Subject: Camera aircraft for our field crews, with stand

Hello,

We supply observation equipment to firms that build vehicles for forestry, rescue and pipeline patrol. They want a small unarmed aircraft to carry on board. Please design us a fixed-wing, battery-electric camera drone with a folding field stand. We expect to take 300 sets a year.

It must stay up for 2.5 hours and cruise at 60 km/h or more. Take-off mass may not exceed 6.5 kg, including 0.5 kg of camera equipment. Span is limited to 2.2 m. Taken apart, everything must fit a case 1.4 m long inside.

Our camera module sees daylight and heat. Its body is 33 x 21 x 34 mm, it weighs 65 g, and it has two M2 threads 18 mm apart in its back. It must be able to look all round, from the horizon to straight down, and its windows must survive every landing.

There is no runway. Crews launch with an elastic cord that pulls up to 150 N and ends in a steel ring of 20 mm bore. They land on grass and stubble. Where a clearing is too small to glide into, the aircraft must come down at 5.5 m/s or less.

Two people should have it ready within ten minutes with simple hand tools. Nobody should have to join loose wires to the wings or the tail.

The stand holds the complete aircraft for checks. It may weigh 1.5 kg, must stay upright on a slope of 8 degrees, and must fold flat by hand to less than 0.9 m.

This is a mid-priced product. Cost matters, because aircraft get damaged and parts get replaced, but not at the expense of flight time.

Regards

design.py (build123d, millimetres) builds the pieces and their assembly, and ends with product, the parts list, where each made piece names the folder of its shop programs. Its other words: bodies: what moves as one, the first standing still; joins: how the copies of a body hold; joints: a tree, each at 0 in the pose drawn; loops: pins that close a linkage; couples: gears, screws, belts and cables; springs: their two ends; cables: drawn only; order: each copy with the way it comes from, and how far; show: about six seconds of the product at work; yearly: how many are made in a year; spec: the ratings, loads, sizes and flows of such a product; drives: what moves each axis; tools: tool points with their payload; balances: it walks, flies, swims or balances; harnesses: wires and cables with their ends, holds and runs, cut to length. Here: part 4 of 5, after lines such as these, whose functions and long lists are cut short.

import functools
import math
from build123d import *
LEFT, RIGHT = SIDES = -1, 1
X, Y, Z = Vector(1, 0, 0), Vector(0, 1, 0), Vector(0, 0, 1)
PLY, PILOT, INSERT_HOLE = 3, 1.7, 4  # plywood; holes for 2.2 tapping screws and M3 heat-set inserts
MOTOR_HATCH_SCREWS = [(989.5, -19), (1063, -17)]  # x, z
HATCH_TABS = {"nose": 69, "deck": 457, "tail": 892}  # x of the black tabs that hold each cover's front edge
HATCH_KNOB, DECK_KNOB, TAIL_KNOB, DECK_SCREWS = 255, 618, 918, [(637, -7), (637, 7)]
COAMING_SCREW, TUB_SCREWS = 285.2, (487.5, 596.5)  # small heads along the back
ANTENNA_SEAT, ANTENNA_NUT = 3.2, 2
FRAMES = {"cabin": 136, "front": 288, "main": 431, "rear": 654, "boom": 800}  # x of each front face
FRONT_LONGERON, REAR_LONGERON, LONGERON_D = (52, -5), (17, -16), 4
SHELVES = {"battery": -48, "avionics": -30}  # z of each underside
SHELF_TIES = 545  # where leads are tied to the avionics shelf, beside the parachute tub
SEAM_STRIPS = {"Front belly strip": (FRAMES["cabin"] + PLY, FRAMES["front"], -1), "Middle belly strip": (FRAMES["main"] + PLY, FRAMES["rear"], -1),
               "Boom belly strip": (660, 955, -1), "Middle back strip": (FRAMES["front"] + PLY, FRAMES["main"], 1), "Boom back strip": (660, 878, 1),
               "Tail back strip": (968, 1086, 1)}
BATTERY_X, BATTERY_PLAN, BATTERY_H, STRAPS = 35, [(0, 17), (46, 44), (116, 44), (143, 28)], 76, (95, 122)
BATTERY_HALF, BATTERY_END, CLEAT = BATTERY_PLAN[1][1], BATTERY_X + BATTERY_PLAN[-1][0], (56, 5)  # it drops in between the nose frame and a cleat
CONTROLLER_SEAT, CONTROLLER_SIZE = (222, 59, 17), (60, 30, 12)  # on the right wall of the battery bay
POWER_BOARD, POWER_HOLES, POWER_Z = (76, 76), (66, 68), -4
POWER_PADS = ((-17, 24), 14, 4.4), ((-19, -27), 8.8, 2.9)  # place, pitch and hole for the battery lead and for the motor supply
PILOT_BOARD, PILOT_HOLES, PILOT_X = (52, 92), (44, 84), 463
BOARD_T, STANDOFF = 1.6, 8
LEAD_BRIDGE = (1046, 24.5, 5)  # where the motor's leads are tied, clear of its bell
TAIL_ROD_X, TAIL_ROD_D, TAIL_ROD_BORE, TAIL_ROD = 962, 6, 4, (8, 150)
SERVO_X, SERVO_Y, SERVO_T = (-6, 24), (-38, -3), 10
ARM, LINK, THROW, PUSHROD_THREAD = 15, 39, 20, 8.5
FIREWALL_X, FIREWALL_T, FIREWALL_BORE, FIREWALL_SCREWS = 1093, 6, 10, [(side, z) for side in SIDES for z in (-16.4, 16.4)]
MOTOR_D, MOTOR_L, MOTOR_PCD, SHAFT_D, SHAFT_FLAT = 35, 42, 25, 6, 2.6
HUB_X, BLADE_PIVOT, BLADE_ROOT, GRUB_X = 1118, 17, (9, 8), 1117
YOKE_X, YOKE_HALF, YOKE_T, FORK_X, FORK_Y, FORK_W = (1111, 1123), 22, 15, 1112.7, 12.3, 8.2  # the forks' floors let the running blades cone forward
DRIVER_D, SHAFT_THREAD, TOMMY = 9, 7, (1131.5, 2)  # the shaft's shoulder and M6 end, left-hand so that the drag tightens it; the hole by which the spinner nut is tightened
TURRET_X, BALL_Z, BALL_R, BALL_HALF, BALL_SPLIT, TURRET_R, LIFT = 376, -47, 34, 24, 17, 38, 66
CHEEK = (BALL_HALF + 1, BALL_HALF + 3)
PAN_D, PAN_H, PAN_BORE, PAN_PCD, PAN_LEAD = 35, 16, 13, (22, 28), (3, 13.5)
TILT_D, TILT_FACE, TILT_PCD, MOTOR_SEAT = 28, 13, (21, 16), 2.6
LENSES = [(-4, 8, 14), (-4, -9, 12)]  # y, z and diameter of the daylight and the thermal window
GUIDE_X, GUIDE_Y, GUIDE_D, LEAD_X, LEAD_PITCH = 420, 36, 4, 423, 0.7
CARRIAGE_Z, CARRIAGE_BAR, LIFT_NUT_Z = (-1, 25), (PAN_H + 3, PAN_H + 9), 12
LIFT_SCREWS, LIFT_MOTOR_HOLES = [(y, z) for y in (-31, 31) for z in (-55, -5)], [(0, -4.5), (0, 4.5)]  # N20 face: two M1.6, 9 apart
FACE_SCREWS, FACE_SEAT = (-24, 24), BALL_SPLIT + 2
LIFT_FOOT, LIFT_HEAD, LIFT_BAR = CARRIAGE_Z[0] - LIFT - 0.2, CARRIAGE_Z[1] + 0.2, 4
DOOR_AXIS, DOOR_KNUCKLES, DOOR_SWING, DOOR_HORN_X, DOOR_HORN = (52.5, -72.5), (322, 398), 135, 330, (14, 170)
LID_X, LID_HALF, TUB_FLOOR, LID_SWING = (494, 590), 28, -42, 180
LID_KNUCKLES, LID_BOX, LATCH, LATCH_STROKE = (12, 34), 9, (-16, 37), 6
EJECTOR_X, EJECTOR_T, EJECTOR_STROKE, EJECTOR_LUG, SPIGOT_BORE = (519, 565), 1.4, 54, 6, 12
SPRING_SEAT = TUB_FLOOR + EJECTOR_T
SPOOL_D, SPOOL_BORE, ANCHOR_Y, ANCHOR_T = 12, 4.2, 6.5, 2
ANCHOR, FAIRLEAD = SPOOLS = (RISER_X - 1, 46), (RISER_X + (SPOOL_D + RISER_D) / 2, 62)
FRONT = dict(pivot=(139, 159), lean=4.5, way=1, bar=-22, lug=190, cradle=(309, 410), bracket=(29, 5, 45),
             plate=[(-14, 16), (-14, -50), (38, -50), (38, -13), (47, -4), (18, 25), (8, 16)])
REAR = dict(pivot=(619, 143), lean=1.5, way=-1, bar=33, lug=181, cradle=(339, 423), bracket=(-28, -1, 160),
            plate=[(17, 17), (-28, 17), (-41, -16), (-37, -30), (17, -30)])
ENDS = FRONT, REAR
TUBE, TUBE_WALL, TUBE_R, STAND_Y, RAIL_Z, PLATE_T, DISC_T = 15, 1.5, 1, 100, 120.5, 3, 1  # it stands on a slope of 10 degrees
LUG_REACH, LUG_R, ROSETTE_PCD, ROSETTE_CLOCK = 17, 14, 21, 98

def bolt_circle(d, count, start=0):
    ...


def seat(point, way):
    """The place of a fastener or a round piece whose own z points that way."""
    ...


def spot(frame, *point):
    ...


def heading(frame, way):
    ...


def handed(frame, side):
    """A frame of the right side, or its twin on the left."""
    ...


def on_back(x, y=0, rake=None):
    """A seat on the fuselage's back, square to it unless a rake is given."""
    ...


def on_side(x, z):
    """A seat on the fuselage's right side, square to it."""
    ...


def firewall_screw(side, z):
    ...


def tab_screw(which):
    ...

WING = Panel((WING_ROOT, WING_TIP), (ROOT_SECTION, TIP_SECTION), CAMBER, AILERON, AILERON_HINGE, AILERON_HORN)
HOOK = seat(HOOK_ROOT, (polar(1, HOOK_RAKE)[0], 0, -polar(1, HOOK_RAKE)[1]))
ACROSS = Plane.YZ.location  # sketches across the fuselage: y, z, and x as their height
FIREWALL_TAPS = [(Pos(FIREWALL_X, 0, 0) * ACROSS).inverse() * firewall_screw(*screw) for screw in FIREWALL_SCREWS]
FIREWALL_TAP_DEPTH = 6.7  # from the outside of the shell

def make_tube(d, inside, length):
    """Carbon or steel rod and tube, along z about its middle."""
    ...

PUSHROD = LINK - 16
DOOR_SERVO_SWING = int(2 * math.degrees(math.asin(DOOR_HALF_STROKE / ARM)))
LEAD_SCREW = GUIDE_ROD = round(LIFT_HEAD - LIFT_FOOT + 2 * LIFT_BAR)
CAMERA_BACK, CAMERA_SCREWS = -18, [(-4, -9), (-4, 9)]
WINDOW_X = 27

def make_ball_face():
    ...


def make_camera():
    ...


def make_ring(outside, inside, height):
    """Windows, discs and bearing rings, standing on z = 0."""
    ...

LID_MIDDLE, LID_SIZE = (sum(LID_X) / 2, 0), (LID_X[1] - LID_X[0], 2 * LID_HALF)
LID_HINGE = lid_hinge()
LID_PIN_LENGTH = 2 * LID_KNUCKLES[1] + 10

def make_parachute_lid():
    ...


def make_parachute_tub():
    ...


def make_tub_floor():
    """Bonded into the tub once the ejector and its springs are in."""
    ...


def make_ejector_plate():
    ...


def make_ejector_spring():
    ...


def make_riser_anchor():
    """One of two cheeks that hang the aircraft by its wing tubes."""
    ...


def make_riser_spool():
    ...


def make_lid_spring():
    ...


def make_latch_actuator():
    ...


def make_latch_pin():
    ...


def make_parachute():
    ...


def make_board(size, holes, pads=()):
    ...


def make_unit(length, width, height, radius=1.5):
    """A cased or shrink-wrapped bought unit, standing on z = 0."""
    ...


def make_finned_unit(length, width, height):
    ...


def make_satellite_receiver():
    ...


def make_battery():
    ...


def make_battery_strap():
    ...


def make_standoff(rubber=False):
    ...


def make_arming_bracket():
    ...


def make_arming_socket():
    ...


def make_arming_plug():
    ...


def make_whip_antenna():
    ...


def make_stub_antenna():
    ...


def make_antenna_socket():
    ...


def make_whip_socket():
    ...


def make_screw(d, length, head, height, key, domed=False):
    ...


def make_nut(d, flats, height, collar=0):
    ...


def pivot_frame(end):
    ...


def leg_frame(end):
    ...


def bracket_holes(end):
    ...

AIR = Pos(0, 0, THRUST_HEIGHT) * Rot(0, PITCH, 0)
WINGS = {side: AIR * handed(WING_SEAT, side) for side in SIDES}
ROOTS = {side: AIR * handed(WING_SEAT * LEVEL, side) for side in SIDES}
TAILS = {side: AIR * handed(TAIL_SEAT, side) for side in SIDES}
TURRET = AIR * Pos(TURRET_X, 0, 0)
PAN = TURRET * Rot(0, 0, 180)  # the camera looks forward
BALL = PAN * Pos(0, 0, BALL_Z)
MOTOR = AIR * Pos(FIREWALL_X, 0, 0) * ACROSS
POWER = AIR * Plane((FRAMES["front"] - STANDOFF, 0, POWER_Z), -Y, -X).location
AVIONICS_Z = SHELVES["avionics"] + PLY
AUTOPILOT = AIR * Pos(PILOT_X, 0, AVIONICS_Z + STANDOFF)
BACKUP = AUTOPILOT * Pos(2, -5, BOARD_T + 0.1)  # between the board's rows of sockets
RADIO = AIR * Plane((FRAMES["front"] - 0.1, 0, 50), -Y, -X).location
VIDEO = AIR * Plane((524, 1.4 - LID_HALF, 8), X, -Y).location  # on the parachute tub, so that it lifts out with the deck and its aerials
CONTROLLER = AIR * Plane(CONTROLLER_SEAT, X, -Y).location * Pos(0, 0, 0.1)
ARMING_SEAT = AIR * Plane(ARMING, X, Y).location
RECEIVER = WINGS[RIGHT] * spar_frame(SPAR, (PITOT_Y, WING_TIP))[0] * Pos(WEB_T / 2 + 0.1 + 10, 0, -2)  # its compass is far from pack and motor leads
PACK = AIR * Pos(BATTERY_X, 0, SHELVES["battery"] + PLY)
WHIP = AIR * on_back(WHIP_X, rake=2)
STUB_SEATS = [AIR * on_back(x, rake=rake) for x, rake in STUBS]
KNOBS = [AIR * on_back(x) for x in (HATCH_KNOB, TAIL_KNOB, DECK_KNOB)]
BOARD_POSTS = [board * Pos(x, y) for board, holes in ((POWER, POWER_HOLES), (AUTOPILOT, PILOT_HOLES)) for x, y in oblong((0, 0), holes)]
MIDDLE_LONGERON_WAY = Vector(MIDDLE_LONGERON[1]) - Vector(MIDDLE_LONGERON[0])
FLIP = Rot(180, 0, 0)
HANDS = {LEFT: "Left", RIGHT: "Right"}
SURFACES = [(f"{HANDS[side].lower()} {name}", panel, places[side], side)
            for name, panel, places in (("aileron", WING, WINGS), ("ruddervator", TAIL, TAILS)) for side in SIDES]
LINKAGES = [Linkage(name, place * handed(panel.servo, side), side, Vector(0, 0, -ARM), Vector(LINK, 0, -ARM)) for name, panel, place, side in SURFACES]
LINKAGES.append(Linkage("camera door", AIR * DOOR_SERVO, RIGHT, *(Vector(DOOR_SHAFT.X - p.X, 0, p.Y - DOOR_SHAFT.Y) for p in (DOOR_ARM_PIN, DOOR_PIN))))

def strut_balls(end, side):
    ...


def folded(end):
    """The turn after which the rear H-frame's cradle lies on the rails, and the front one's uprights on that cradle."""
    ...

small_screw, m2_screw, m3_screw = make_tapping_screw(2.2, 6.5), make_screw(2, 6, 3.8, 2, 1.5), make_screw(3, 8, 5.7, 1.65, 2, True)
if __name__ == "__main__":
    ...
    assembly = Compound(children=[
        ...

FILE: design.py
        BALL * make_ball_face(),  # Ball face-1
        *[BALL * seat((FACE_SEAT, 0, z), X) * small_screw for z in FACE_SCREWS],  # Small screw
        BALL * make_camera(),  # Camera-1

        BALL * seat((WINDOW_X, *LENSES[0][:2]), X) * make_ring(LENSES[0][2], 0, 1),  # Daylight window-1
        BALL * seat((WINDOW_X, *LENSES[1][:2]), X) * make_ring(LENSES[1][2], 0, 1),  # Thermal window-1
        *[TURRET * Pos(x, y, PAN_H + 3) * m2_screw for x, y in bolt_circle(PAN_PCD[1], 3)],  # Turret screw
        *[PAN * Pos(x, y, -MOTOR_SEAT) * FLIP * m2_screw for x, y in bolt_circle(PAN_PCD[0], 3)],  # Turret screw
        *[BALL * seat((0, CHEEK[1], way * TILT_PCD[1] / 2), Y) * m2_screw for way in (1, -1)],  # Turret screw
        *[BALL * seat((0, TILT_FACE - MOTOR_SEAT, way * TILT_PCD[0] / 2), -Y) * m2_screw for way in (1, -1)],  # Turret screw
        *[BALL * seat((CAMERA_BACK - 2, y, z), -X) * m2_screw for y, z in CAMERA_SCREWS],  # Turret screw

        AIR * make_parachute_tub(),  # Parachute tub-1
        AIR * make_parachute_lid(),  # Parachute lid-1
        AIR * make_parachute(),  # Parachute-1
        AIR * make_tub_floor(),  # Tub floor-1
        AIR * make_ejector_plate(),  # Ejector plate-1
        *[AIR * Pos(x, 0, SPRING_SEAT) * make_ejector_spring() for x in EJECTOR_X],  # Ejector spring
        *[AIR * Pos(0, side * (ANCHOR_Y + ANCHOR_T / 2), 0) * make_riser_anchor() for side in SIDES],  # Riser anchor
        *[AIR * seat((x, -ANCHOR_Y, z), Y) * make_riser_spool() for x, z in SPOOLS],  # Riser spool
        *[AIR * seat((x, -ANCHOR_Y - ANCHOR_T, z), -Y) * make_screw(4, 25, 7.6, 2.2, 2.5, True) for x, z in SPOOLS],  # Spool bolt
        *[AIR * seat((x, ANCHOR_Y + ANCHOR_T, z), Y) * make_nut(4, 7, 3.2, 1.8) for x, z in SPOOLS],  # Spool nut
        AIR * LID_HINGE * ACROSS * make_tube(2, 0, LID_PIN_LENGTH),  # Lid pin-1
        AIR * LID_HINGE * make_lid_spring(),  # Lid spring-1
        AIR * Pos(LID_X[1], *LATCH) * make_latch_actuator(),  # Latch actuator-1
        AIR * Pos(LID_X[1], *LATCH) * make_latch_pin(),  # Latch pin-1

        PACK * make_battery(),  # Battery-1
        *[AIR * Pos(x, 0, SHELVES["battery"]) * make_battery_strap() for x in STRAPS],  # Battery strap
        POWER * make_board(POWER_BOARD, POWER_HOLES, POWER_PADS),  # Power board-1
        AUTOPILOT * make_board(PILOT_BOARD, PILOT_HOLES),  # Autopilot board-1
        BACKUP * make_unit(20, 32, 12),  # Backup battery-1
        *[place * Pos(0, 0, -STANDOFF) * make_standoff() for place in BOARD_POSTS[:4]],  # Standoff
        *[place * Pos(0, 0, -STANDOFF) * make_standoff(rubber=True) for place in BOARD_POSTS[4:]],  # Damper
        *[place * Pos(0, 0, BOARD_T) * make_screw(3, 5, 5.7, 1.65, 2, True) for place in BOARD_POSTS],  # Board screw
        *[place * Pos(0, 0, -STANDOFF - PLY) * FLIP * make_nut(3, 5.5, 2.4) for place in BOARD_POSTS],  # Board nut
        RADIO * make_unit(50, 30, 10),  # Command radio-1
        VIDEO * make_finned_unit(46, 36, 11),  # Video transmitter-1
        CONTROLLER * make_finned_unit(*CONTROLLER_SIZE),  # Motor controller-1
        RECEIVER * make_satellite_receiver(),  # Satellite receiver-1
        AIR * make_arming_bracket(),  # Arming bracket-1
        ARMING_SEAT * make_arming_socket(),  # Arming socket-1
        ARMING_SEAT * make_arming_plug(),  # Arming plug-1
        WHIP * Pos(0, 0, 0.5) * make_whip_antenna(),  # Whip antenna-1
        WHIP * Pos(0, 0, -ANTENNA_SEAT) * make_whip_socket(),  # Whip socket-1
        *[place * Pos(0, 0, 0.5 + ANTENNA_NUT) * make_stub_antenna() for place in STUB_SEATS],  # Stub antenna
        *[place * Pos(0, 0, -ANTENNA_SEAT) * make_antenna_socket() for place in STUB_SEATS],  # Antenna socket
        *[place * Pos(0, 0, 0.5) * make_nut(6.35, 8, ANTENNA_NUT) for place in STUB_SEATS],  # Antenna nut
    ])


# ---------------------------------------------------------------- pieces and where they come from
GREY, BLACK, NYLON = "#7f8d96 paint", "black plastic", "light grey plastic"
RIB_NAMES, STRINGER_NAMES = [f"Rib {letter}" for letter in "ABCDEF"], [f"Stringer {letter}" for letter in "ABCDE"]
NOSE_STRIP_NAMES = [f"{third} nose strip" for third in ("inner", "middle", "outer")]


def both(*names):
    return [f"{hand} {name}" for name in names for hand in HANDS.values()]


def made(material, finish, *names, **more):
    return {name: {"folder": name.lower().replace(" ", "_"), "material": material, "finish": finish, **more} for name in names}


def bought(what, material, finish, grams, **more):
    return {"bought": what, "material": material, "finish": finish, "grams": grams, **more}


def carbon(what, grams):
    return bought(f"carbon fibre {what}", "carbon fibre", "#1c1c1e plastic", grams)


def thread(d, start, end, male=False, **more):
    return {"male": male, "d": d, "pitch": {1.6: 0.35, 2: 0.4, 2.5: 0.45, 3: 0.5, 4: LEAD_PITCH, 6: 1, 6.35: 0.706}[d], "from": list(start), "to": list(end), **more}


def tapped(d, points, z0, z1):
    return [thread(d, (x, y, z0), (x, y, z1)) for x, y in points]


GAS_SPRING = "furniture gas spring 150 N, length 182, stroke 50, with rosette and bracket"
SERVO = "digital wing servo 30 x 10 x 35, 7.4 V, metal gears 300:1, two ball bearings, 0.9 N m, with lead socket"
OUTRUNNER = "brushless outrunner motor 2820, 500 KV, 22 V 750 W, two shielded bearings, shaft 6 with shoulder, flats and M6 left-hand end"
LIFT_MOTOR = "N20 gear motor 6 V 1200 rpm with encoder and M4 lead screw"
PAN_MOTOR = "brushless gimbal motor 2805, 12 V, hollow shaft, with bearings, magnetic encoder and CAN driver"
TILT_MOTOR_UNIT = "brushless gimbal motor 2204, 12 V, with bearings, magnetic encoder and CAN driver"
SLIP_RING, TILT_BEARING = "capsule slip ring 12.4 mm, 12 ways, 2 A, with socket board", "ball bearing MR128-2Z, 8 x 12 x 3.5"
LATCH_UNIT = "micro linear servo actuator 7.4 V, 15 N, stroke 6, self-locking"
PILLAR_THREADS = [thread(3, (0, 0, 0), (0, 0, -6), True), thread(3, (0, 0, STANDOFF), (0, 0, STANDOFF - 4))]

PIECES = {
    **made("aluminium 6063-T6", "aluminium", "Rail", "Front upright", "Rear upright", "Crossbar"),
    **made("aluminium 5052-H32", "aluminium", "Front corner plate", threads=tapped(3, bracket_holes(FRONT), PLATE_T / 2, -PLATE_T / 2)),
    **made("aluminium 5052-H32", "aluminium", "Rear corner plate", threads=tapped(3, bracket_holes(REAR), PLATE_T / 2, -PLATE_T / 2)),
    **made("aluminium 5052-H32", "aluminium", "Lug", threads=tapped(3, bolt_circle(ROSETTE_PCD, 3, ROSETTE_CLOCK), PLATE_T / 2, -PLATE_T / 2)),
    **made("aluminium 5052-H32", "aluminium", "Lug packer"),
    **made("foam", "black foam", "Front cradle", "Rear cradle", "Socket collar"),
    **made("foam", "white foam", *STRINGER_NAMES),
    **made("PC", GREY, *both("shell", "upper skin", "lower skin")),
    **made("PA12", GREY, "Battery hatch", "Rear deck", "Tail cover", "Motor hatch", "Air scoop", "Chin cap", "Keel skid", "Camera door", "Door hinge", "Parachute lid", "Spinner",
           *both("wing fairing", "tail fairing", "tip fin", "aileron", "tail panel", "ruddervator", "wing servo cover", "tail servo cover", "servo hood")),
    **made("PA12", NYLON, "Pivot disc", "Battery coaming", "Deck coaming", "Tail coaming", "Motor coaming", "Hook block", "Nose frame", "Tail frame", "Controller tray",
           "Parachute tub", "Tub floor", "Ejector plate", "Door stop", "Door servo cradle", "Lift frame", "Carriage", "Arming bracket", "Sleeve saddle", "Tip blister",
           *SEAM_STRIPS, *both("root rib", "servo frame", *NOSE_STRIP_NAMES)),
    **made("PA12", BLACK, "Nose tab", "Deck tab", "Tail tab", "Skid pad", "Pitot mount", "Turret yoke", "Camera ball", "Ball face", "Wing stud", *both("edge guard")),
    **made("plywood", "plywood", *[f"{name.title()} frame" for name in FRAMES], "Battery tray", "Battery cleat", "Wing bearer", "Avionics shelf",
           *RIB_NAMES, "Spar web", "Rear spar", "Sleeve stop"),
    **made("cedar", GREY, "Keel"),
    **made("PET", "#7f8d96 plastic", "Sensor patch", flexible=True),
    **made("fabric", "#7f8d96 fabric", "Aileron hinge strip", "Tail hinge strip", flexible=True),
    **made("fabric", "#c0182c fabric", "Tag"),
    **made("aluminium 6061-T6", "aluminium", "Tilt trunnion", "Turret plate", "Riser anchor", "Riser spool"),
    **made("aluminium 6061-T6", "aluminium", "Firewall", threads=[thread(2.5, spot(place, 0, 0, -1), spot(place, 0, 0, 1 - FIREWALL_TAP_DEPTH)) for place in FIREWALL_TAPS]),
    **made("aluminium 7075-T6", "aluminium", "Propeller yoke"),
    **made("stainless steel 304", "stainless steel", "Launch hook", "Belly skid", "Ejector spring"),
    **made("stainless spring steel 301", "stainless steel", "Door pin", "Lid pin"),
    **made("stainless steel 304", "stainless steel", "Pushrod", threads=[thread(2, (0, 0, way * PUSHROD / 2), (0, 0, way * (PUSHROD / 2 - PUSHROD_THREAD)), True) for way in (1, -1)]),
    **made("stainless spring steel 301", "stainless steel", "Lid spring", flexible=True),
    "Foot": bought("domed plug for 15 x 15 x 1.5 tube", "HDPE", BLACK, 2),
    "Gas spring rosette": bought(GAS_SPRING, "zinc steel", "zinc steel", 6),
    "Gas spring bracket": bought(GAS_SPRING, "zinc steel", "brass", 6),
    "Gas spring tube": bought(GAS_SPRING, "mild steel S235", "#b4b8c0 paint", 32),
    "Gas spring rod": bought(GAS_SPRING, "steel C45", "chrome", 12),
    # Machine screws without a lock nut get thread locker; the lock screws and hatch knobs, undone in the field, and the firewall screws, in polycarbonate, a nylon patch; neither is drawn
    "Pivot bolt": {"bought": "ISO7380 M5x30", "finish": "zinc steel"}, "Pivot nut": {"bought": "ISO7040 M5"},
    "Stand screw": {"bought": "ISO7380 M3x4", "finish": "zinc steel"},
    "Insert": {"bought": "INSERT M3x4"}, "Hook screw": {"bought": "TAPPING 2.9x16"}, "Grub screw": {"bought": "ISO4026 M3x6"},
    "Skid screw": {"bought": "TAPPING 2.9x16"}, "Tail lock screw": {"bought": "ISO7380 M3x10"}, "Firewall screw": {"bought": "ISO7380 M2.5x5"},
    "Hood screw": {"bought": "TAPPING 2.2x6.5"}, "Coaming screw": {"bought": "TAPPING 2.2x6.5"}, "Trunnion screw": {"bought": "TAPPING 2.2x6.5"},
    "Spool bolt": {"bought": "ISO7380 M4x25"}, "Spool nut": {"bought": "ISO10511 M4"}, "Lift frame washer": {"bought": "ISO7089 M3"}, "Home magnet": {"bought": "MAGNET 4x2"},
    "Front lock screw": {"bought": "ISO4762 M3x16", "finish": "blackened steel"}, "Rear lock screw": {"bought": "ISO4762 M3x10", "finish": "blackened steel"},
    "Arm screw": {"bought": "ISO4762 M2x6"}, "Turret screw": {"bought": "ISO4762 M2x6"}, "Horn screw": {"bought": "ISO4762 M2x10"}, "Horn nut": {"bought": "ISO4032 M2"},
    "Tab screw": {"bought": "TAPPING 2.2x9.5", "finish": "blackened steel"}, "Plate screw": {"bought": "ISO7380 M3x8"},
    "Lift frame screw": {"bought": "ISO7380 M3x12"}, "Lift frame nut": {"bought": "ISO4032 M3"}, "Lift motor screw": {"bought": "ISO4762 M1.6x4"},
    "Small screw": {"bought": "TAPPING 2.2x6.5"}, "Deck screw": {"bought": "TAPPING 2.2x9.5"}, "Motor screw": {"bought": "ISO7380 M3x10"},
    "Blade pin": bought("propeller blade bolt 3 x 20, class 12.9, plain shank", "alloy steel 42CrMo4", "blackened steel", 1.3,
                        threads=[thread(3, (0, 0, -14.5), (0, 0, -20), True)]),
    "Blade nut": {"bought": "ISO10511 M3"}, "Lift nut": {"bought": "ISO4032 M4", "finish": "brass"},
    "Board screw": {"bought": "ISO7380 M3x5"}, "Board nut": {"bought": "ISO4032 M3"},
    "Hatch knob": bought("knurled thumb screw M3 x 8, head 10", "aluminium", BLACK, 1.5, threads=[thread(3, (0, 0, 0), (0, 0, -8), True)]),
    "Front longeron": carbon("rod 4 x 298", 6), "Middle longeron": carbon("rod 4 x 227", 4.5), "Rear longeron": carbon("rod 4 x 313", 6),
    "Centre sleeve": carbon("tube 20 x 18.1 x 144", 13), "Wing sleeve": carbon("tube 20 x 18.1 x 214", 19), "Tail rod": carbon("tube 6 x 4 x 142", 3.5),
    "Joiner": carbon("tube 18 x 14 x 560", 87), "Rear rod": carbon("tube 8 x 6 x 200", 7), "Spar cap": carbon("strip 8 x 1.5 x 816", 15),
    "Root socket": bought("blind-mate wing socket, 10 ways, 3 A, with guide holes", "PBT", "green plastic", 2),
    "Root plug": bought("blind-mate wing plug, 10 ways, 3 A, with guide pins", "PBT", "green plastic", 2),
    "Pitot probe": bought("pitot-static probe 4 mm, two 2 mm barbs", "aluminium", "blackened steel", 3),
    "Pitot cover": bought("push-on pitot cover for a 4 mm probe", "rubber", "black rubber", 2),
    "Pull ring": bought("split ring 16 x 1.2", "stainless steel", "stainless steel", 0.4),
    "Airspeed sensor": bought("differential pressure sensor module, 5 V, I2C", "PBT", BLACK, 4),
    "Servo": bought(SERVO, "aluminium", "#9c1f2e paint", 23),
    "Servo arm": bought(SERVO, "aluminium", "blackened steel", 2, threads=[thread(2, (0, 1.5, -ARM), (0, -1.5, -ARM))]),
    "Ball link": bought("ball link M2", "PA6", BLACK, 0.4, threads=[thread(2, (14, 0, 0), (7, 0, 0))]),
    "Link ball": bought("ball link M2", "brass", "brass", 0.3),
    "Motor stator": bought(OUTRUNNER, "aluminium", "aluminium", 82, threads=tapped(3, bolt_circle(MOTOR_PCD, 4, 45), 0, -6)),
    "Motor rotor": bought(OUTRUNNER, "steel", "blackened steel", 66,
                          threads=[thread(6, (0, 0, YOKE_X[1] - FIREWALL_X), (0, 0, YOKE_X[1] - FIREWALL_X + SHAFT_THREAD - 1), True, left=True)]),
    "Spinner nut": bought("aluminium spinner nut M6 left-hand, 20 x 12", "aluminium", "blackened steel", 4,
                          threads=[thread(6, (YOKE_X[1], 0, 0), (YOKE_X[1] + SHAFT_THREAD, 0, 0), left=True)]),
    "Blade": carbon("folding pusher propeller blade 12.5 x 8, root 8, pin 3", 9),
    "Lift motor": bought(LIFT_MOTOR, "steel", "zinc steel", 12, threads=tapped(1.6, LIFT_MOTOR_HOLES, 0, 2.6)),
    "Lift screw": bought(LIFT_MOTOR, "stainless steel", "stainless steel", 8, threads=[thread(4, (0, 0, -1), (0, 0, -LEAD_SCREW), True)]),
    "Guide rod": bought("hardened and ground shaft 4 h6 x 100", "stainless steel 420", "stainless steel", 10),
    "Guide bush": bought("wrapped composite bush 4 x 5.5 x 4", "steel", "steel", 0.3),
    "Lift grommet": bought("anti-vibration grommet 10 x 6, soft silicone, with a spacer sleeve for M3", "silicone", "black rubber", 0.6),
    "Home switch": bought("Hall-effect position sensor 3.3 V, with lead", "PBT", BLACK, 0.5),
    "Pan stator": bought(PAN_MOTOR, "aluminium", "blackened steel", 30, threads=tapped(2, bolt_circle(PAN_PCD[1], 3), PAN_H, PAN_H - 4.5)),
    "Pan rotor": bought(PAN_MOTOR, "aluminium", "blackened steel", 20, threads=tapped(2, bolt_circle(PAN_PCD[0], 3), 0, 4)),
    "Tilt stator": bought(TILT_MOTOR_UNIT, "aluminium", "blackened steel", 17, threads=tapped(2, bolt_circle(TILT_PCD[1], 2), 12, 7.5)),
    "Tilt rotor": bought(TILT_MOTOR_UNIT, "aluminium", "blackened steel", 12, threads=tapped(2, bolt_circle(TILT_PCD[0], 2), 0, 4)),
    "Slip ring": bought(SLIP_RING, "PBT", BLACK, 6), "Slip ring rotor": bought(SLIP_RING, "PBT", BLACK, 2),
    "Tilt bearing inner": bought(TILT_BEARING, "bearing steel 100Cr6", "steel", 0.5),
    "Tilt bearing outer": bought(TILT_BEARING, "bearing steel 100Cr6", "steel", 0.6),
    "Camera": bought("daylight and thermal camera module, 12 V 3 W, with gyro and gimbal stabiliser on CAN", "aluminium", "blackened steel", 65,
                     threads=[thread(2, (CAMERA_BACK, y, z), (CAMERA_BACK + 4.5, y, z)) for y, z in CAMERA_SCREWS]),
    "Daylight window": bought("coated glass window 14 x 1", "glass", "clear", 0.4),
    "Thermal window": bought("germanium window 12 x 1", "glass", "chrome", 0.6),
    "Parachute": bought("packed toroidal parachute 1.5 m with lines, pilot chute and shock cord", "fabric", "orange fabric", 115),
    "Latch actuator": bought(LATCH_UNIT, "PA6", BLACK, 7), "Latch pin": bought(LATCH_UNIT, "stainless steel", "stainless steel", 0.5),
    "Battery": bought("lithium-ion battery pack 6S4P 21.6 V 23.2 Ah, 35 A, with protection board, 50 A fuse, thermistor and XT90 socket", "PVC", "#2458a8 plastic", 1900),
    "Backup battery": bought("lithium-polymer battery 2S 7.4 V 150 mAh, 32 x 20 x 12, with solder tabs", "PVC", "#2458a8 plastic", 11),
    "Battery strap": bought("hook-and-loop battery strap 20 x 400", "fabric", "black fabric", 6),
    **made("FR4", "green", "Power board", "Autopilot board"),
    "Standoff": bought("hexagon standoff M3 x 8, male and female", "brass", "brass", 1.8, threads=PILLAR_THREADS),
    "Damper": bought("rubber vibration mount 8 x 8, M3 male and female", "rubber", "black rubber", 1, threads=PILLAR_THREADS),
    "Command radio": bought("telemetry radio modem, 5 V 2 W", "aluminium", "aluminium", 20),
    "Video transmitter": bought("video transmitter with two aerial ports, 12 V 5 W", "aluminium", "blackened steel", 32),
    "Motor controller": bought("sensorless brushless speed controller 6S 50 A with brake", "aluminium", "#30343a paint", 50),
    "Satellite receiver": bought("GNSS receiver and compass module 20 x 20 x 12, 5 V 0.3 W", "ABS", "#c9b58c plastic", 9),
    "Arming socket": bought("XT60 socket", "PA6", "yellow plastic", 4), "Arming plug": bought("XT60 arming loop plug", "PA6", BLACK, 5),
    "Whip antenna": bought("quarter-wave whip antenna, M3 stud", "steel", "blackened steel", 2, threads=[thread(3, (0, 0, 0), (0, 0, -8), True)]),
    "Whip socket": bought("M3 antenna feed-through with coaxial pigtail", "brass", "brass", 2, threads=[thread(3, (0, 0, 0), (0, 0, -5.5))]),
    "Stub antenna": bought("bendable SMA stub antenna", "ABS", "#66766e plastic", 7, threads=[thread(6.35, (0, 0, 0), (0, 0, 7))]),
    "Antenna socket": bought("SMA bulkhead socket with coaxial pigtail", "brass", "brass", 3, threads=[thread(6.35, (0, 0, 0), (0, 0, 12), True)]),
    "Antenna nut": bought("SMA bulkhead nut 1/4-36", "brass", "blackened steel", 0.4, threads=[thread(6.35, (0, 0, 0), (0, 0, ANTENNA_NUT))]),
}


# ---------------------------------------------------------------- order of assembly, and the joins made at each step
JOINS = []


def each(name, *numbers):
    return [f"{name}-{n}" for n in numbers]


def put(copies, way=None, travel=30, frame=AIR, path=(), **joins):
    """One step. Words such as glue=[...] name what the copies are joined to."""
    copies = [copies] if isinstance(copies, str) else copies
    for kind, others in joins.items():
        JOINS.extend([copy, other, kind] for copy in copies for other in ([others] if isinstance(others, str) else others))
    if path:
        return {"put": copies, "path": [list(heading(frame, move)) for move in path]}
    return {"put": copies, "from": list(heading(frame, way)), "travel": travel} if way else {"put": copies}


def group(name, *steps):
    return {"group": name, "steps": list(steps)}


def copies_in(steps):
    return [copy for step in steps for copy in (copies_in(step["steps"]) if "group" in step else step["put"]) if copy[0] != "@"]


GROUND = Location()
END_NAMES = "Front", "Rear"


def h_frame(k):
    name, frame, corners = END_NAMES[k], leg_frame(ENDS[k]), list(zip((1, 2), (2 * k + 1, 2 * k + 2), SIDES))
    return group(f"{name.lower()} legs", put(f"Crossbar-{k + 1}"),  # TIG welds
                 *[put(f"{name} upright-{n}", Y * side, 30, frame, weld=f"Crossbar-{k + 1}") for n, _, side in corners],
                 *[put(f"Lug packer-{c}", Y * side, 30, frame, weld=f"{name} upright-{n}") for n, c, side in corners],
                 *[put(f"Lug-{c}", Y * side, 30, frame, weld=f"Lug packer-{c}") for _, c, side in corners],
                 *[put(f"Foot-{c}", -Z, 30, frame, press=f"{name} upright-{n}") for n, c, _ in corners],
                 put(f"{name} cradle-1", Z, 40, frame, glue=each(f"{name} upright", 1, 2)))


def rail_steps(n, side):
    plates, corners = [f"{name} corner plate-{n}" for name in END_NAMES], (n, n + 2)
    return [group(f"rail {n}", put(f"Rail-{n}"), put(plates, Y * side, 20, GROUND, weld=f"Rail-{n}"),
                  *[put(f"Pivot disc-{c}", -Y * side, 30, GROUND, glue=plate) for c, plate in zip(corners, plates)]),
            put(f"@rail {n}", Y * side, 40, GROUND), put(each("Pivot bolt", *corners), Y * side, 30, GROUND), put(each("Pivot nut", *corners), -Y * side, 12, GROUND),
            *[put([f"Gas spring {part}-{c}" for part in ("tube", "rod", "rosette", "bracket")], Y * side, 20, GROUND) for c in corners],
            put([f"Stand screw-{s}" for c in corners for s in (3 * c - 2, 3 * c - 1, 3 * c, 2 * c + 11, 2 * c + 12)], Y * side, 20, GROUND)]


def pushrod_steps(n, side):
    frame, links = LINKAGES[n - 1].frame, list(enumerate(LINKAGES[n - 1].links, 2 * n - 1))
    JOINS.extend([f"Ball link-{k}", f"Pushrod-{n}", "glue"] for k, _ in links)  # locked once the length is set
    return [group(f"pushrod {n}", put(f"Pushrod-{n}"), *[put([f"Ball link-{k}", f"Link ball-{k}"], -X, 10, link) for k, link in links]),
            put(f"@pushrod {n}", Y * side, 4, frame), put(f"Arm screw-{n}", Y * side, 11, frame)]


def horn_steps(n, side, screw_path=(), nut_path=()):
    frame = LINKAGES[n - 1].frame
    return [put(f"Horn screw-{n}", Y * side, 11, frame, screw_path), put(f"Horn nut-{n}", -Y * side, 8, frame, nut_path)]


def surface_steps(n, side, cover, flap, strip, fixed):
    """Closes a servo's pocket, hinges its control surface and links the two."""
    frame = LINKAGES[n - 1].frame
    return [put(f"Small screw-{n + 10}", -Z, 20, frame), put(cover, -Z, 25, frame), put(each("Small screw", 2 * n - 1, 2 * n), -Z, 12, frame),
            put(strip, Z, 10, frame, glue=fixed), put(flap, -Z, 30, frame, glue=strip), *pushrod_steps(n, side), *horn_steps(n, side)]


def wing_group(n, side):
    hand, frame = HANDS[side], WINGS[side]
    ribs, root, servo_frame, sleeve = [f"{name}-{n}" for name in RIB_NAMES], f"{hand} root rib-1", f"{hand} servo frame-1", f"Wing sleeve-{n}"
    stringers, strips = [f"{name}-{n}" for name in STRINGER_NAMES], [f"{hand} {name}-1" for name in NOSE_STRIP_NAMES]
    upper, lower, inner = f"{hand} upper skin-1", f"{hand} lower skin-1", [*ribs, *stringers, root, servo_frame, f"Rear spar-{n}", f"{hand} tip fin-1"]
    pitot = [group("pitot", put("Pitot mount-1"), put("Pitot probe-1", X, 70, frame, glue="Pitot mount-1")), put("@pitot", Z, 30, frame)] if side == LEFT else []
    JOINS.extend(["Pitot mount-1", skin, "glue"] for skin in (upper, lower) if pitot)
    return group(f"{hand.lower()} wing", put(f"Spar web-{n}"), put(ribs, -Z, 30, frame, glue=f"Spar web-{n}"),
                 put(f"Spar cap-{2 * n - 1}", Z, 20, frame, glue=f"Spar web-{n}"), put(f"Spar cap-{2 * n}", -Z, 20, frame, glue=f"Spar web-{n}"),
                 put(f"Rear spar-{n}", Z, 20, frame, glue=ribs[:5]), put(stringers, Z, 25, frame, glue=ribs[2]), put(root, -Y * side, 20, frame, glue=f"Spar web-{n}"),
                 put(each("Insert", 2 * n + 2, 2 * n + 3), Z, 20, ROOTS[side], press=root), put(f"Root plug-{n}", -Y * side, 20, ROOTS[side], glue=root),
                 put(f"Sleeve saddle-{n}", frame=frame, path=[-X * 5, Z * 25], glue=[f"Spar web-{n}", ribs[1]]),
                 put(sleeve, -Y * side, 230, ROOTS[side], glue=[root, *ribs[:2], f"Sleeve saddle-{n}"]), put(f"Sleeve stop-{n}", -Y * side, 230, ROOTS[side], glue=sleeve),
                 put(f"{hand} tip fin-1", Y * side, 30, frame, glue=ribs[-1]), put(servo_frame, Z, 30, frame), put(lower, -Z, 30, frame, glue=[*inner, f"Spar cap-{2 * n}"]),
                 *[put(strip, Z, 20, frame, glue=lower) for strip in strips], put([f"Servo-{n}", f"Servo arm-{n}"], -Z, 30, LINKAGES[n - 1].frame),
                 put("Airspeed sensor-1" if pitot else "Satellite receiver-1", frame=frame, path=[X * 3.2, Z * 25], glue=f"Spar web-{n}"),  # on adhesive foam tape
                 put(f"Sensor patch-{n}", -Z, 10, frame, glue=lower), *pitot,
                 put(upper, Z, 30, frame, glue=[*inner, *strips, f"Spar cap-{2 * n - 1}", lower]),
                 put(f"{hand} edge guard-1", -X, 20, frame, glue=[upper, lower]), put([f"Tip blister-{n}", f"Wing stud-{n}"], Z, 15, frame, glue=upper),
                 *surface_steps(n, side, f"{hand} wing servo cover-1", f"{hand} aileron-1", f"Aileron hinge strip-{n}", upper),
                 put(f"{hand} servo hood-1", -Z, 20, frame), put(f"Hood screw-{n}", -Z, 15, LINKAGES[n - 1].frame))


def tail_group(n, side):
    hand, frame = HANDS[side], TAILS[side]
    panel = f"{hand} tail panel-1"
    return group(f"{hand.lower()} tail", put(panel), put(f"Insert-{n + 7}", Z, 15, frame, press=panel),
                 put(f"Root plug-{n + 2}", -Y * side, 15, frame, glue=panel), put([f"Servo-{n + 2}", f"Servo arm-{n + 2}"], -Z, 30, LINKAGES[n + 1].frame),
                 *surface_steps(n + 2, side, f"{hand} tail servo cover-1", f"{hand} ruddervator-1", f"Tail hinge strip-{n}", panel))


NUMBERED = (1, LEFT), (2, RIGHT)
SHELLS = ["Left shell-1", "Right shell-1"]
BALL_STEPS = group(
    "ball", put("Camera ball-1"), put(["Tilt rotor-1", "Tilt stator-1"], -Y), put(each("Turret screw", 9, 10), Y, 45),
    put(["Tilt bearing inner-1", "Tilt bearing outer-1"], Y, 10), put("Camera-1", -X, 45), put(each("Turret screw", 11, 12), X))
FACE_STEPS = [put("Ball face-1", -X), put(each("Small screw", 17, 18), -X), put(["Daylight window-1", "Thermal window-1"], -X, 10, glue="Ball face-1")]
TURRET_STEPS = group(
    "turret", put("Turret plate-1"), put(["Pan stator-1", "Pan rotor-1"], -Z), put(each("Turret screw", 1, 2, 3), Z, 12),
    put(["Slip ring-1", "Slip ring rotor-1"], Z), put("Turret yoke-1", -Z, glue="Slip ring rotor-1"), put(each("Turret screw", 4, 5, 6), -Z),
    BALL_STEPS, put("@ball", -Z, 70), put(each("Turret screw", 7, 8), -Y, 20), put("Tilt trunnion-1", Y, 25), put("Trunnion screw-1", Y, 20), *FACE_STEPS)
LIFT_STEPS = group(
    "lift", put("Lift frame-1"), group("carriage", put("Carriage-1"), put(each("Insert", 10, 11, 12, 13), Z, 12, press="Carriage-1"), put("Lift nut-1", X, 15),
                                       put(each("Guide bush", 1, 2), -Z, 10, press="Carriage-1"), put(each("Guide bush", 3, 4), Z, 10, press="Carriage-1"),
                                       put("Home magnet-1", Z, 10, glue="Carriage-1")),
    put("@carriage", -X, 40), put(each("Guide rod", 1, 2), Z, 110, glue="Lift frame-1"), put("Home switch-1", Z, 10, glue="Lift frame-1"),
    put(["Lift motor-1", "Lift screw-1"], Z, 110), put(each("Lift motor screw", 1, 2), path=[-Z * 6.2, X * 20]))
DECK_STEPS = group(
    "deck", put("Rear deck-1"), put("Parachute tub-1", -Z, glue="Rear deck-1"), *[put(f"Deck screw-{n}", Z, 15, AIR * on_back(x)) for n, x in enumerate(TUB_SCREWS, 3)],
    put("Ejector plate-1", -Z), put(each("Ejector spring", 1, 2), -Z), put("Tub floor-1", -Z, glue="Parachute tub-1"),
    put("Video transmitter-1", -Y, glue="Parachute tub-1"),  # on self-adhesive hook and loop
    *[step for n, place in enumerate(STUB_SEATS, 1) for step in (
        put(f"Antenna socket-{n}", -Z, 15, place), put(f"Antenna nut-{n}", Z, 15, place), put(f"Stub antenna-{n}", Z, 15, place))],
    put("Parachute-1", Z, 100, rests="Ejector plate-1"),
    {**put("Parachute lid-1", (Z - Y).normalized(), 30, AIR * LID_HINGE),
     "turn": {"at": list((AIR * LID_HINGE).position), "axis": list(heading(AIR * LID_HINGE, -X)), "angle": 90}},
    put("Lid spring-1", Z, 15, AIR * LID_HINGE), put("Lid pin-1", X, 90, AIR * LID_HINGE, glue="Rear deck-1"), put(["Latch actuator-1", "Latch pin-1"], X, 12))
JOINS += [["Tilt bearing outer-1", "Camera ball-1", "glue"], ["Slip ring-1", "Turret plate-1", "glue"], ["Latch actuator-1", "Parachute tub-1", "glue"]]
JOINS += [[strap, other, "tie"] for strap in each("Battery strap", 1, 2) for other in ("Battery-1", "Battery tray-1")]  # closed by hook and loop
BOOM_STRIPS, BEARERS, WING_TUBES = ["Boom belly strip-1", "Boom back strip-1"], each("Wing bearer", 1, 2), ["Centre sleeve-1", "Rear rod-1"]
BONDED_INSIDE = [f"{name.title()} frame-1" for name in ("nose", *FRAMES, "tail")] + ["Hook block-1", "Middle back strip-1", *BOOM_STRIPS]
COAMINGS = ["Battery coaming-1", "Deck coaming-1", "Tail coaming-1", "Motor coaming-1"]
LINERS = COAMINGS + [f"{name}-1" for name in SEAM_STRIPS if f"{name}-1" not in BONDED_INSIDE]
CENTRE_STEPS = group(
    "centre section", put("Centre sleeve-1"),
    group("anchor", put("Riser anchor-1"), put(each("Spool bolt", 1, 2), -Y), put(each("Riser spool", 1, 2), Y), put("Riser anchor-2", Y), put(each("Spool nut", 1, 2), Y)),
    put("@anchor", Y, 100), put("Rear rod-1", Y, 120), *[put(f"Wing bearer-{n}", Y * side, 80, glue=WING_TUBES) for n, side in NUMBERED])
JOINS += [[cheek, tube, "glue"] for cheek in each("Riser anchor", 1, 2) for tube in WING_TUBES] + [[bearer, "Main frame-1", "glue"] for bearer in BEARERS]
AIRCRAFT_STEPS = group(
    "aircraft", put("Avionics shelf-1"), put("Main frame-1", -X, glue="Avionics shelf-1"), put("Rear frame-1", X, glue="Avionics shelf-1"),
    *[put(f"Middle longeron-{n}", heading(handed(seat((0, 0, 0), MIDDLE_LONGERON_WAY), side), Z), 240, glue=["Main frame-1", "Rear frame-1"]) for n, side in NUMBERED],
    put(each("Rear longeron", 1, 2), X, glue="Rear frame-1"), put("Boom frame-1", X, 180, glue=each("Rear longeron", 1, 2)),
    put("Tail frame-1", X, 90, glue=each("Rear longeron", 1, 2)), *[put(strip, Z * way, glue="Boom frame-1") for strip, way in zip(BOOM_STRIPS, SIDES)],
    put(each("Lift grommet", 1, 2, 3, 4), -X, 10), LIFT_STEPS, put("@lift", -X), put(each("Lift frame screw", 1, 2, 3, 4), -X, 20),
    put(each("Lift frame washer", 1, 2, 3, 4), X, 10), put(each("Lift frame nut", 1, 2, 3, 4), X, 10), CENTRE_STEPS, put("@centre section", -X),
    put(each("Front longeron", 1, 2), -X, glue="Main frame-1"), put("Front frame-1", -X, 220, glue=[*each("Front longeron", 1, 2), *BEARERS]),
    put("Middle back strip-1", Z, glue=["Front frame-1", "Main frame-1"]), put("Cabin frame-1", -X, glue=each("Front longeron", 1, 2)),
    put("Battery tray-1", path=[-X * 5, Z * 130], glue=["Front frame-1", "Cabin frame-1"]), put("Battery cleat-1", Z, glue="Battery tray-1"),
    put("Nose frame-1", -X, glue="Battery tray-1"), put("Hook block-1", -Z, glue="Cabin frame-1"),
    put(each("Board nut", 1, 2, 3, 4), X, 6, glue="Front frame-1"), put(each("Standoff", 1, 2, 3, 4), -X, 12),
    put("Power board-1", -X), put(each("Board screw", 1, 2, 3, 4), -X, 12),
    put(each("Board nut", 5, 6, 7, 8), -Z, 10, glue="Avionics shelf-1"), put(each("Damper", 1, 2, 3, 4), Z, 12),
    put("Autopilot board-1", path=[Z * 1, X * 5, Z * 30]),
    put("Backup battery-1", Z, 20, glue="Autopilot board-1"),  # on adhesive foam tape, its tabs soldered to the board
    put(each("Board screw", 5, 6), path=[Z * 12, -Y * 40]), put(each("Board screw", 7, 8), path=[Z * 12, Y * 40]),
    put("Door servo cradle-1", -Z, glue="Front frame-1"), put(["Servo-5", "Servo arm-5"], -Z), put(each("Small screw", 9, 10), -Z, 12),
    *pushrod_steps(5, RIGHT), TURRET_STEPS, put("@turret", path=[-Z * 75, -X * 10, -Z * 35]), put(each("Plate screw", 1, 2, 3, 4), -Z, 100),
    put("Right shell-1", Y, 110, glue=[*BONDED_INSIDE, BEARERS[1]]), put(LINERS, -Y, 80, glue="Right shell-1"),
    put(["Controller tray-1", "Arming bracket-1"], -Y, 30, glue="Right shell-1"), put("Motor controller-1", -Y, 30, glue="Controller tray-1"),
    put("Command radio-1", path=[-X * 60, Z * 60], glue="Front frame-1"),  # this and the motor controller on self-adhesive hook and loop
    put("Arming socket-1", Y, glue="Arming bracket-1"), put("Air scoop-1", Y, glue="Right shell-1"),
    group("motor", put("Firewall-1", glue=SHELLS), put(["Motor stator-1", "Motor rotor-1"], -X, 45), put(each("Motor screw", 1, 2, 3, 4), X, 12)),
    put("@motor", -Y, 60), put("Door hinge-1", Y, glue="Right shell-1"), put("Camera door-1", -Z), put("Door pin-1", X, 95, glue="Door hinge-1"),
    *horn_steps(5, RIGHT, [Y * 11, Vector(10, 0, 6), Vector(120, -25, 0)], [-Y * 2.5, Z * 3.5, X * 130]),
    put("Door stop-1", path=[Z * 8, -Y * 40], glue="Front frame-1"),
    put("Left shell-1", -Y, 110, glue=[*BONDED_INSIDE, *LINERS, BEARERS[0], "Door stop-1", "Right shell-1"]),
    *[put(f"Firewall screw-{n}", Z, 12, AIR * firewall_screw(*screw)) for n, screw in enumerate(FIREWALL_SCREWS, 1)], put("Coaming screw-1", Z, 12, AIR * on_back(COAMING_SCREW)),
    put("Motor hatch-1", Y), *[put(f"Small screw-{n}", Z, 12, AIR * on_side(*screw)) for n, screw in enumerate(MOTOR_HATCH_SCREWS, 15)],
    put(["Chin cap-1", "Keel-1", "Skid pad-1"], -Z, glue=SHELLS), put("Keel skid-1", -Z, glue="Keel-1"), put("Belly skid-1", -Z), put(each("Skid screw", 1, 2), -Z),
    put(each("Hook screw", 1, 2, 3, 4), Z, 160), put("Launch hook-1", Z, 25, AIR * HOOK, glue="Chin cap-1"),
    *[step for n, side in NUMBERED for step in (
        put(f"{HANDS[side]} wing fairing-1", Y * side, 80, glue=[SHELLS[n - 1], *WING_TUBES]),
        put(f"Socket collar-{n}", Y * side, 15, glue=f"{HANDS[side]} wing fairing-1"), put(f"Root socket-{n}", Y * side, 15, glue=f"Socket collar-{n}"),
        put(f"{HANDS[side]} tail fairing-1", Y * side, 30, TAILS[side], glue=SHELLS[n - 1]),
        put(f"Socket collar-{n + 2}", Y * side, 15, TAILS[side], glue=f"{HANDS[side]} tail fairing-1"),
        put(f"Root socket-{n + 2}", Y * side, 15, TAILS[side], glue=f"Socket collar-{n + 2}"),
        put(f"Tail rod-{n}", Y * side, 50, TAILS[side], glue="Tail frame-1"))],
    put("Joiner-1", Y, 370), put("Insert-3", Z, 12, KNOBS[2], press=COAMINGS[1]),
    DECK_STEPS, put("@deck", Z, 115), put(each("Deck screw", 1, 2), Z, 15, AIR * on_back(*DECK_SCREWS[0])), put("Hatch knob-3", Z, 15, KNOBS[2]),
    put("Battery-1", path=[Z * (CLEAT[1] + 0.2), X * 54, Z * 150]), {"put": each("Battery strap", 1, 2), "in_place": "threaded"},
    group("hatch", put("Battery hatch-1"), put("Whip antenna-1", Z, 15, WHIP), put("Whip socket-1", -Z, 15, WHIP)),
    *[step for n, lid, coaming in ((1, "@hatch", COAMINGS[0]), (2, "Tail cover-1", COAMINGS[2])) for step in (
        put(f"Insert-{n}", Z, 12, KNOBS[n - 1], press=coaming), put(lid, Z, 50), put(f"Hatch knob-{n}", Z, 15, KNOBS[n - 1]))],
    put(["Nose tab-1", "Deck tab-1", "Tail tab-1"], Z, 12), *[put(f"Tab screw-{n}", Z, 15, AIR * tab_screw(which)) for n, which in enumerate(HATCH_TABS, 1)],
    *[step for n, side in NUMBERED for step in (
        wing_group(n, side), put(f"@{HANDS[side].lower()} wing", Y * side, 230), put([f"Front lock screw-{n}", f"Rear lock screw-{n}"], Z),
        tail_group(n, side), put(f"@{HANDS[side].lower()} tail", Y * side, 120, TAILS[side]), put(f"Tail lock screw-{n}", -Z, 15, TAILS[side]))],
    put("Pitot cover-1", -X, 45, press="Pitot probe-1"), put("Tag-1", Y, glue="Pitot cover-1"),
    {**put("Pull ring-1", linked="Pitot cover-1"), "in_place": "opened"},
    group("propeller", put("Spinner-1"), put("Propeller yoke-1", Y, 50, glue="Spinner-1"), put(each("Blade", 1, 2), X),
          *[step for n, side in NUMBERED for step in (put(f"Blade pin-{n}", Z * side), put(f"Blade nut-{n}", -Z * side, 12))]),
    put("@propeller", X, 40), put("Spinner nut-1", X, 20), put("Grub screw-1", Z, 20), put("Grub screw-2", -Z, 20),
    put("Arming plug-1", Y, 20, press="Arming socket-1"))  # held by its sprung contacts, and pulled by hand
LEG_STEPS = [h_frame(0), h_frame(1)]
ORDER = [*LEG_STEPS, put("@front legs"), put("@rear legs", X, 50, GROUND), *rail_steps(1, LEFT), *rail_steps(2, RIGHT),
         AIRCRAFT_STEPS, put("@aircraft", Z, 150, GROUND)]


# ---------------------------------------------------------------- bodies, joints and drives
MOVING, JOINTS, LOOPS, DRIVES = {}, [], [], []
LIFT_OFF = 200


def joint(name, kind, on, copies, at, axis, **more):
    MOVING[name] = copies
    JOINTS.append({"name": name, "type": kind, "on": on, "moves": name, "at": list(at), "axis": list(axis), **more})


def drive(name, fixed, moving, rated, peak, speed, **more):
    DRIVES.append({"joint": name, "by": [fixed, moving], "rated": rated, "peak": peak, "speed": speed, **more})


for k, end in enumerate(ENDS):
    legs = LEG_STEPS[k]["group"]
    joint(legs, "hinge", "stand", copies_in([LEG_STEPS[k]]) + each("Gas spring rosette", 2 * k + 1, 2 * k + 2) + each("Stand screw", *range(6 * k + 1, 6 * k + 7)),
          pivot_frame(end).position, Y * end["way"], range=[0, folded(end)], lifted=True,
          after={"lift off": LIFT_OFF, **({"rear legs": folded(REAR)} if end is FRONT else {})},  # the rear frame folds first
          holds_by=[f"Gas spring tube-{2 * k + 1}", f"Gas spring rod-{2 * k + 1}"])
    for c, side in enumerate(SIDES, 2 * k + 1):
        upper, lower = strut_balls(end, side)
        joint(f"strut {c}", "hinge", legs, [f"Gas spring tube-{c}"], upper, Y)  # ball studs at both ends
        joint(f"strut rod {c}", "slide", f"strut {c}", [f"Gas spring rod-{c}"], lower, (upper - lower).normalized(), range=[-2, 48])
        LOOPS.append({"between": [f"strut rod {c}", "stand"], "at": list(lower), "axis": list(Y)})

JOINTS.append({"name": "lift off", "type": "slide", "on": "stand", "moves": "airframe", "at": list(spot(AIR, 380, 0, 0)), "axis": list(Z), "range": [0, LIFT_OFF],
               "lifts_off": True, "comes_out": True})

AFT, UP = heading(AIR, X), heading(AIR, Z)
for n, (name, panel, place, side) in enumerate(SURFACES, 1):
    hinge, strip = place * handed(panel.hinge, side), f"Aileron hinge strip-{n}" if panel is WING else f"Tail hinge strip-{n - 2}"
    joint(name, "hinge", "airframe", [f"{name.capitalize()}-1", f"Horn screw-{n}", f"Horn nut-{n}", f"Link ball-{2 * n}"], hinge.position, heading(hinge, Y),
          range=[-THROW - 2, THROW + 2], flexes=strip)
joint("camera door", "hinge", "airframe", ["Camera door-1", "Horn screw-5", "Horn nut-5", "Link ball-10"], spot(AIR, DOOR_KNUCKLES[0], *DOOR_AXIS), AFT, range=[0, DOOR_SWING])
SERVO_RANGES = [[-panel.servo_throw, panel.servo_throw] for _, panel, _, _ in SURFACES] + [[-DOOR_SERVO_SWING, 0]]
for n, (linkage, travel) in enumerate(zip(LINKAGES, SERVO_RANGES), 1):
    name = linkage.name
    joint(f"{name} servo", "hinge", "airframe", [f"Servo arm-{n}", f"Arm screw-{n}", f"Link ball-{2 * n - 1}"], linkage.frame.position, linkage.axis, range=travel)
    joint(f"{name} pushrod", "hinge", f"{name} servo", [f"Pushrod-{n}", *each("Ball link", 2 * n - 1, 2 * n)], linkage.pins[0], linkage.axis)  # on balls
    LOOPS.append({"between": [f"{name} pushrod", name], "at": list(linkage.pins[1]), "axis": list(linkage.axis)})
    drive(f"{name} servo", f"Servo-{n}", f"Servo arm-{n}", 0.3, 0.9, 400)

joint("propeller", "hinge", "airframe", ["Motor rotor-1", "Propeller yoke-1", "Spinner-1", "Spinner nut-1", *each("Grub screw", 1, 2), *each("Blade pin", 1, 2),
                                         *each("Blade nut", 1, 2)], MOTOR.position, -AFT)  # clockwise seen from behind
drive("propeller", "Motor stator-1", "Motor rotor-1", 0.38, 0.65, 53000)  # 0.019 N m per A, at 20 and 34 A
for n, side in NUMBERED:
    joint(f"blade {n}", "hinge", "propeller", [f"Blade-{n}"], spot(AIR, HUB_X, side * BLADE_PIVOT, 0), UP * side, range=[-2, 98], holds_by="load")

joint("camera lift", "slide", "airframe", ["Carriage-1", "Lift nut-1", "Home magnet-1", *each("Guide bush", 1, 2, 3, 4), *each("Insert", 10, 11, 12, 13), "Turret plate-1",
                                           *each("Plate screw", 1, 2, 3, 4), "Pan stator-1", "Slip ring-1", *each("Turret screw", 1, 2, 3)], spot(AIR, LEAD_X, 0, LIFT_NUT_Z), -UP,
      range=[0, LIFT], after={"camera door servo": -DOOR_SERVO_SWING})
joint("lift screw", "hinge", "airframe", ["Lift screw-1"], spot(AIR, LEAD_X, 0, LIFT_HEAD), UP)
joint("camera pan", "hinge", "camera lift", ["Pan rotor-1", "Slip ring rotor-1", "Turret yoke-1", "Tilt stator-1", "Tilt trunnion-1", "Tilt bearing inner-1",
                                             "Trunnion screw-1", *each("Turret screw", 4, 5, 6, 7, 8)], TURRET.position, UP)
joint("camera tilt", "hinge", "camera pan", [copy for copy in copies_in([BALL_STEPS, *FACE_STEPS]) if copy not in MOVING["camera pan"]], BALL.position, Y, range=[-90, 10])
drive("camera lift", "Lift motor-1", "Lift screw-1", 10, 30, 12, brake=True)
drive("camera pan", "Pan stator-1", "Pan rotor-1", 0.04, 0.08, 120)
drive("camera tilt", "Tilt stator-1", "Tilt rotor-1", 0.02, 0.05, 120)
joint("parachute latch", "slide", "airframe", ["Latch pin-1"], spot(AIR, LID_X[1], *LATCH), AFT, range=[0, LATCH_STROKE])
drive("parachute latch", "Latch actuator-1", "Latch pin-1", 6, 15, 20, brake=True)
joint("parachute lid", "hinge", "airframe", ["Parachute lid-1"], (AIR * LID_HINGE).position, heading(AIR * LID_HINGE, -X), range=[0, LID_SWING],
      after={"parachute latch": LATCH_STROKE}, holds_by=["Latch pin-1", "Parachute lid-1"])
joint("parachute ejector", "slide", "airframe", ["Ejector plate-1", "Parachute-1"], spot(AIR, *LID_MIDDLE, SPRING_SEAT), UP, range=[0, EJECTOR_STROKE],
      after={"parachute latch": LATCH_STROKE, "parachute lid": LID_SWING}, holds_by=["Parachute lid-1", "Parachute-1"])
BODIES = {"stand": [], "airframe": [copy for copy in copies_in([AIRCRAFT_STEPS]) if not any(copy in body for body in MOVING.values())], **MOVING}


# ---------------------------------------------------------------- wiring
# Sockets of the autopilot board: JST series, nets from pin 1 on, place and turn on the board.
# Sockets whose supply pins differ take different plugs: the debug port J14 is of another series, and J3 and J5 have a spare pin.
SOCKETS = {
    "J1": ("XH", ["+5V", "GND", "+12V", "GND", "VSENSE", "ISENSE"], -20, -28.5, 90),
    "J2": ("VH", ["+7V4A", "GND", "GND", "+7V4B"], -20, -9.5, 90),
    "J3": ("GH", ["+5V", "RADIO_TX", "RADIO_RX", "GND", None], -20, 5.5, 90),
    "J4": ("PH", ["DOOR", "+7V4_DOOR", "GND"], -20, 16.5, 90),
    "J5": ("GH", ["LIFT_A", "LIFT_B", "+3V3", "LIFT_ENC_A", "LIFT_ENC_B", "GND", None], -20, 29, 90),
    "J6": ("PH", ["AIL_L", "+7V4_AIL_L", "GND", "+5VWING", "SCL", "SDA", "GND"], 0, -41, 0),
    "J7": ("PH", ["AIL_R", "+7V4_AIL_R", "GND", "+5VWING", "GNSS_TX", "GNSS_RX", "SCL", "SDA", "GND"], 0, 42, 0),
    "J8": ("GH", ["+12VCAM", "GND", "CANH", "CANL", "VIDEO", "VIDEO_RETURN"], -8, 34.5, 0),
    "J9": ("GH", ["THROTTLE", "GND"], 20, 31, 90),
    "J10": ("PH", ["TAIL_L", "+7V4_TAIL_L", "GND"], 20, -21, 90),
    "J11": ("PH", ["TAIL_R", "+7V4_TAIL_R", "GND"], 20, -10, 90),
    "J12": ("PH", ["LATCH", "+7V4_LATCH", "GND"], 20, 1, 90),
    "J13": ("GH", ["+12V", "GND", "VIDEO", "VIDEO_RETURN"], 20, -32.5, 90),
    "J14": ("SH", ["+3V3", "SWDIO", "SWCLK", "GND"], 11.5, 26.5, 0),
    "J15": ("GH", ["+12VCAM", "GND", "CANH", "CANL"], 4, 34.5, 0),
    "J16": ("GH", ["+3V3", "LIFT_HOME", "GND"], 1.8, 26.5, 0),
}
# Supply rails
#   VBAT 21.6 V, 8 A in cruise, 20 A in the climb, 34 A for the seconds of the launch: pack (50 A fuse) > XT90 and AWG10 silicone (51 A) > shunt >
#        35 A motor fuse > AWG12 silicone (38 A) and arming plug > motor controller > AWG14 silicone (29 A; a phase carries 0.82 of the supply) > motor.
#        The regulators branch off ahead of the motor fuse. Pulling the arming plug cuts the motor; the controller's brake lets the blades fold.
#   +5V 1 A (power board U1, 3 A, resettable fuse 1.5 A): autopilot, command radio; behind a 0.2 A fuse the satellite receiver and airspeed sensor;
#        behind a 0.5 A fuse the lift motor's DRV8837. The lift's encoder and home switch are on +3V3, and stop it short of its frame.
#   +12V 1 A (U2, 1.5 A): video transmitter; behind another 1 A fuse the camera, whose gyro steers the pan and tilt motors' own drivers over the CAN bus.
#   +7V4A 5 A (U3, own input fuse): left aileron, left ruddervator, camera door. A servo takes 0.7 A at its rated torque and 2 A stalled.
#   +7V4B 5 A (U4, own input fuse): right aileron, right ruddervator.
#        Each servo has a resettable fuse of its own. The parachute latch is fed from both rails through diodes, so either one opens it.
#   Backup 7.4 V 0.15 Ah (on the autopilot board, charged from +12V): through diodes the latch and the autopilot's 3.3 V regulator, if the pack fails.
HARNESSES = []
SIGNAL_COLOURS = "white", "yellow", "blue", "green"


def port(ref, board="Autopilot", **more):
    return {"board": f"{board} board-1", "ref": ref, **more}


def terminal(copy, by, frame, at, out, row, **more):
    return {"on": copy, "by": by, "at": list(spot(frame, *at)), "out": list(heading(frame, out)), "row": list(heading(frame, row)), **more}


def hold(at, along=X, frame=AIR, **how):
    return {"at": list(spot(frame, *at)), "along": list(heading(frame, along)), **how}


def run(*stops, frame=AIR, **more):
    return {"via": [list(spot(frame, *stop)) if isinstance(stop, tuple) else stop for stop in stops], **more}


def wires(nets, start, end, size, amps, first=1, first_at_end=1):
    """One wire for each net, pin to pin; supplies are red and returns black."""
    colour = lambda net, k: "red" if net[0] == "+" else "black" if net == "GND" else SIGNAL_COLOURS[k % 4]
    return [[net, f"{start}.{first + k}", f"{end}.{first_at_end + k}", f"{size} {colour(net, k)}", amps if colour(net, k) in ("red", "black") else 0.02]
            for k, net in enumerate(nets) if net]


def from_socket(ref, end, size, amps):
    return wires(SOCKETS[ref][1], ref, end, size, amps)


def harness(name, after, ends, holds, runs, wires=(), cables=()):
    HARNESSES.append({"name": name, "after": after, "ends": ends, "holds": holds, "runs": runs, "wires": list(wires), "cables": list(cables)})


def servo_lead(n):
    return terminal(f"Servo-{n}", "JST PH 3", LINKAGES[n - 1].case, (9, SERVO_Y[0], 0), -Y, X)


def motor_plug(way, other):
    """One half of the pair behind the motor hatch."""
    return {"by": "MR60", "body": "airframe", "at": list(spot(AIR, 1005, 22, 0)), "out": list(AFT * way), "row": list(UP), "mates": f"{other}.plug"}


def on_longeron(x, side, bundle):
    name, (y, z) = ("Front", FRONT_LONGERON) if x < FRAMES["main"] else ("Rear", REAR_LONGERON)
    return hold((x, side * y, z + (LONGERON_D + bundle) / 2), tie=f"{name} longeron-{1 if side == LEFT else 2}")


CAMERA_NETS, HEAVY, FINE, SERVO_WIRE = SOCKETS["J8"][1], "AWG12 silicone", "AWG30 PTFE", ("AWG24", 0.7)
PHASES = [[f"PHASE_{name}", f"unit.{k}", f"plug.{k}", f"AWG14 silicone {colour}", 20] for k, name, colour in ((1, "U", "red"), (2, "V", "yellow"), (3, "W", "black"))]
harness("Battery lead", "Power board-1",
        {"board": port("J1", "Power", out=list(-AFT)), "pack": terminal("Battery-1", "XT90", PACK, (BATTERY_PLAN[-1][0], -8, 58), X, -Y, after="Battery-1")}, {},
        [run("board", 90, (240, 4, 24), "pack")],
        [["VBAT", "board.1", "pack.1", "AWG10 silicone red", 23], ["GND", "board.2", "pack.2", "AWG10 silicone black", 23]])
harness("Motor supply", "Arming socket-1",
        {"board": port("J2", "Power", out=list(-AFT)), "arm": terminal("Arming socket-1", "solder", ARMING_SEAT, (0, 0, -16), -Z, X, pitch=7.2),
         "esc": terminal("Motor controller-1", "XT60", CONTROLLER, (-30, 0, 5), -X, Y)},
        {"t1": hold((200, FRONT_LONGERON[0], FRONT_LONGERON[1] - 6), -X, tie="Front longeron-2"), "y": hold((250, 22, -26), -X)},
        [run("board", 29, "y", 65, (232, 38, -14), "t1", 85, (166, 56, -10), (158, 56, 6), "esc"), run("y", 27, "arm")],
        [["VMOT", "board.1", "arm.2", f"{HEAVY} red", 20], ["ARMED", "arm.1", "esc.1", f"{HEAVY} red", 20], ["GND", "board.2", "esc.2", f"{HEAVY} black", 20]])
harness("Phase leads", "Arming socket-1", {"unit": terminal("Motor controller-1", "MR60", CONTROLLER, (30, -3, 7), X, Y), "plug": motor_plug(-1, "Motor leads")},
        {"t1": on_longeron(345, RIGHT, 8), "t2": on_longeron(398, RIGHT, 8), "t3": hold((SHELF_TIES, 34, AVIONICS_Z + 4.6), tie="Avionics shelf-1"),
         "t4": hold((616, 25, AVIONICS_Z + 4.6), tie="Avionics shelf-1"), "t5": on_longeron(725, RIGHT, 8), "t6": on_longeron(860, RIGHT, 8),
         "t7": hold((TAIL_ROD_X + 8, 22.5, -3.2), tie="Tail frame-1")},
        [run("unit", 85, (290, 51, 12), "t1", 53, "t2", 165, (433, 50, 9), (490, 52, -4), "t3", 73, (588, 32, -22), "t4", 122, (655, 18, 0), "t5",
             143, (801, 15, -3), "t6", 114, (945, 21, -1), "t7", 21.3, "plug", cover="twisted")], PHASES)
harness("Throttle lead", "Arming socket-1", {"J9": port("J9"), "esc": terminal("Motor controller-1", "JST GH 2", CONTROLLER, (30, 11.5, 7), X, Y)},
        {"g1": hold((FRAMES["main"] + 1.5, 56.8, 24), -X, by="glue", on="Main frame-1"), "g2": hold((FRAMES["front"] + 1.5, 49, 25.9), -X, by="glue", on="Front frame-1")},
        [run("J9", 85, (470, 44, 18), "g1", 144, "g2", 36, "esc", cover="twisted")], from_socket("J9", "esc", "AWG28", 0.02))
harness("Motor leads", "@motor", {"unit": terminal("Motor stator-1", "lead", MOTOR, (21.4, 0, -6), -Z, Y, pitch=3.7), "plug": motor_plug(1, "Phase leads")},
        {"t1": hold(Vector(LEAD_BRIDGE) - Y * 2, tie="Motor coaming-1", row=list(UP))},
        [run("unit", 41.4, "t1", 27.6, "plug", cover="bonded")], PHASES)
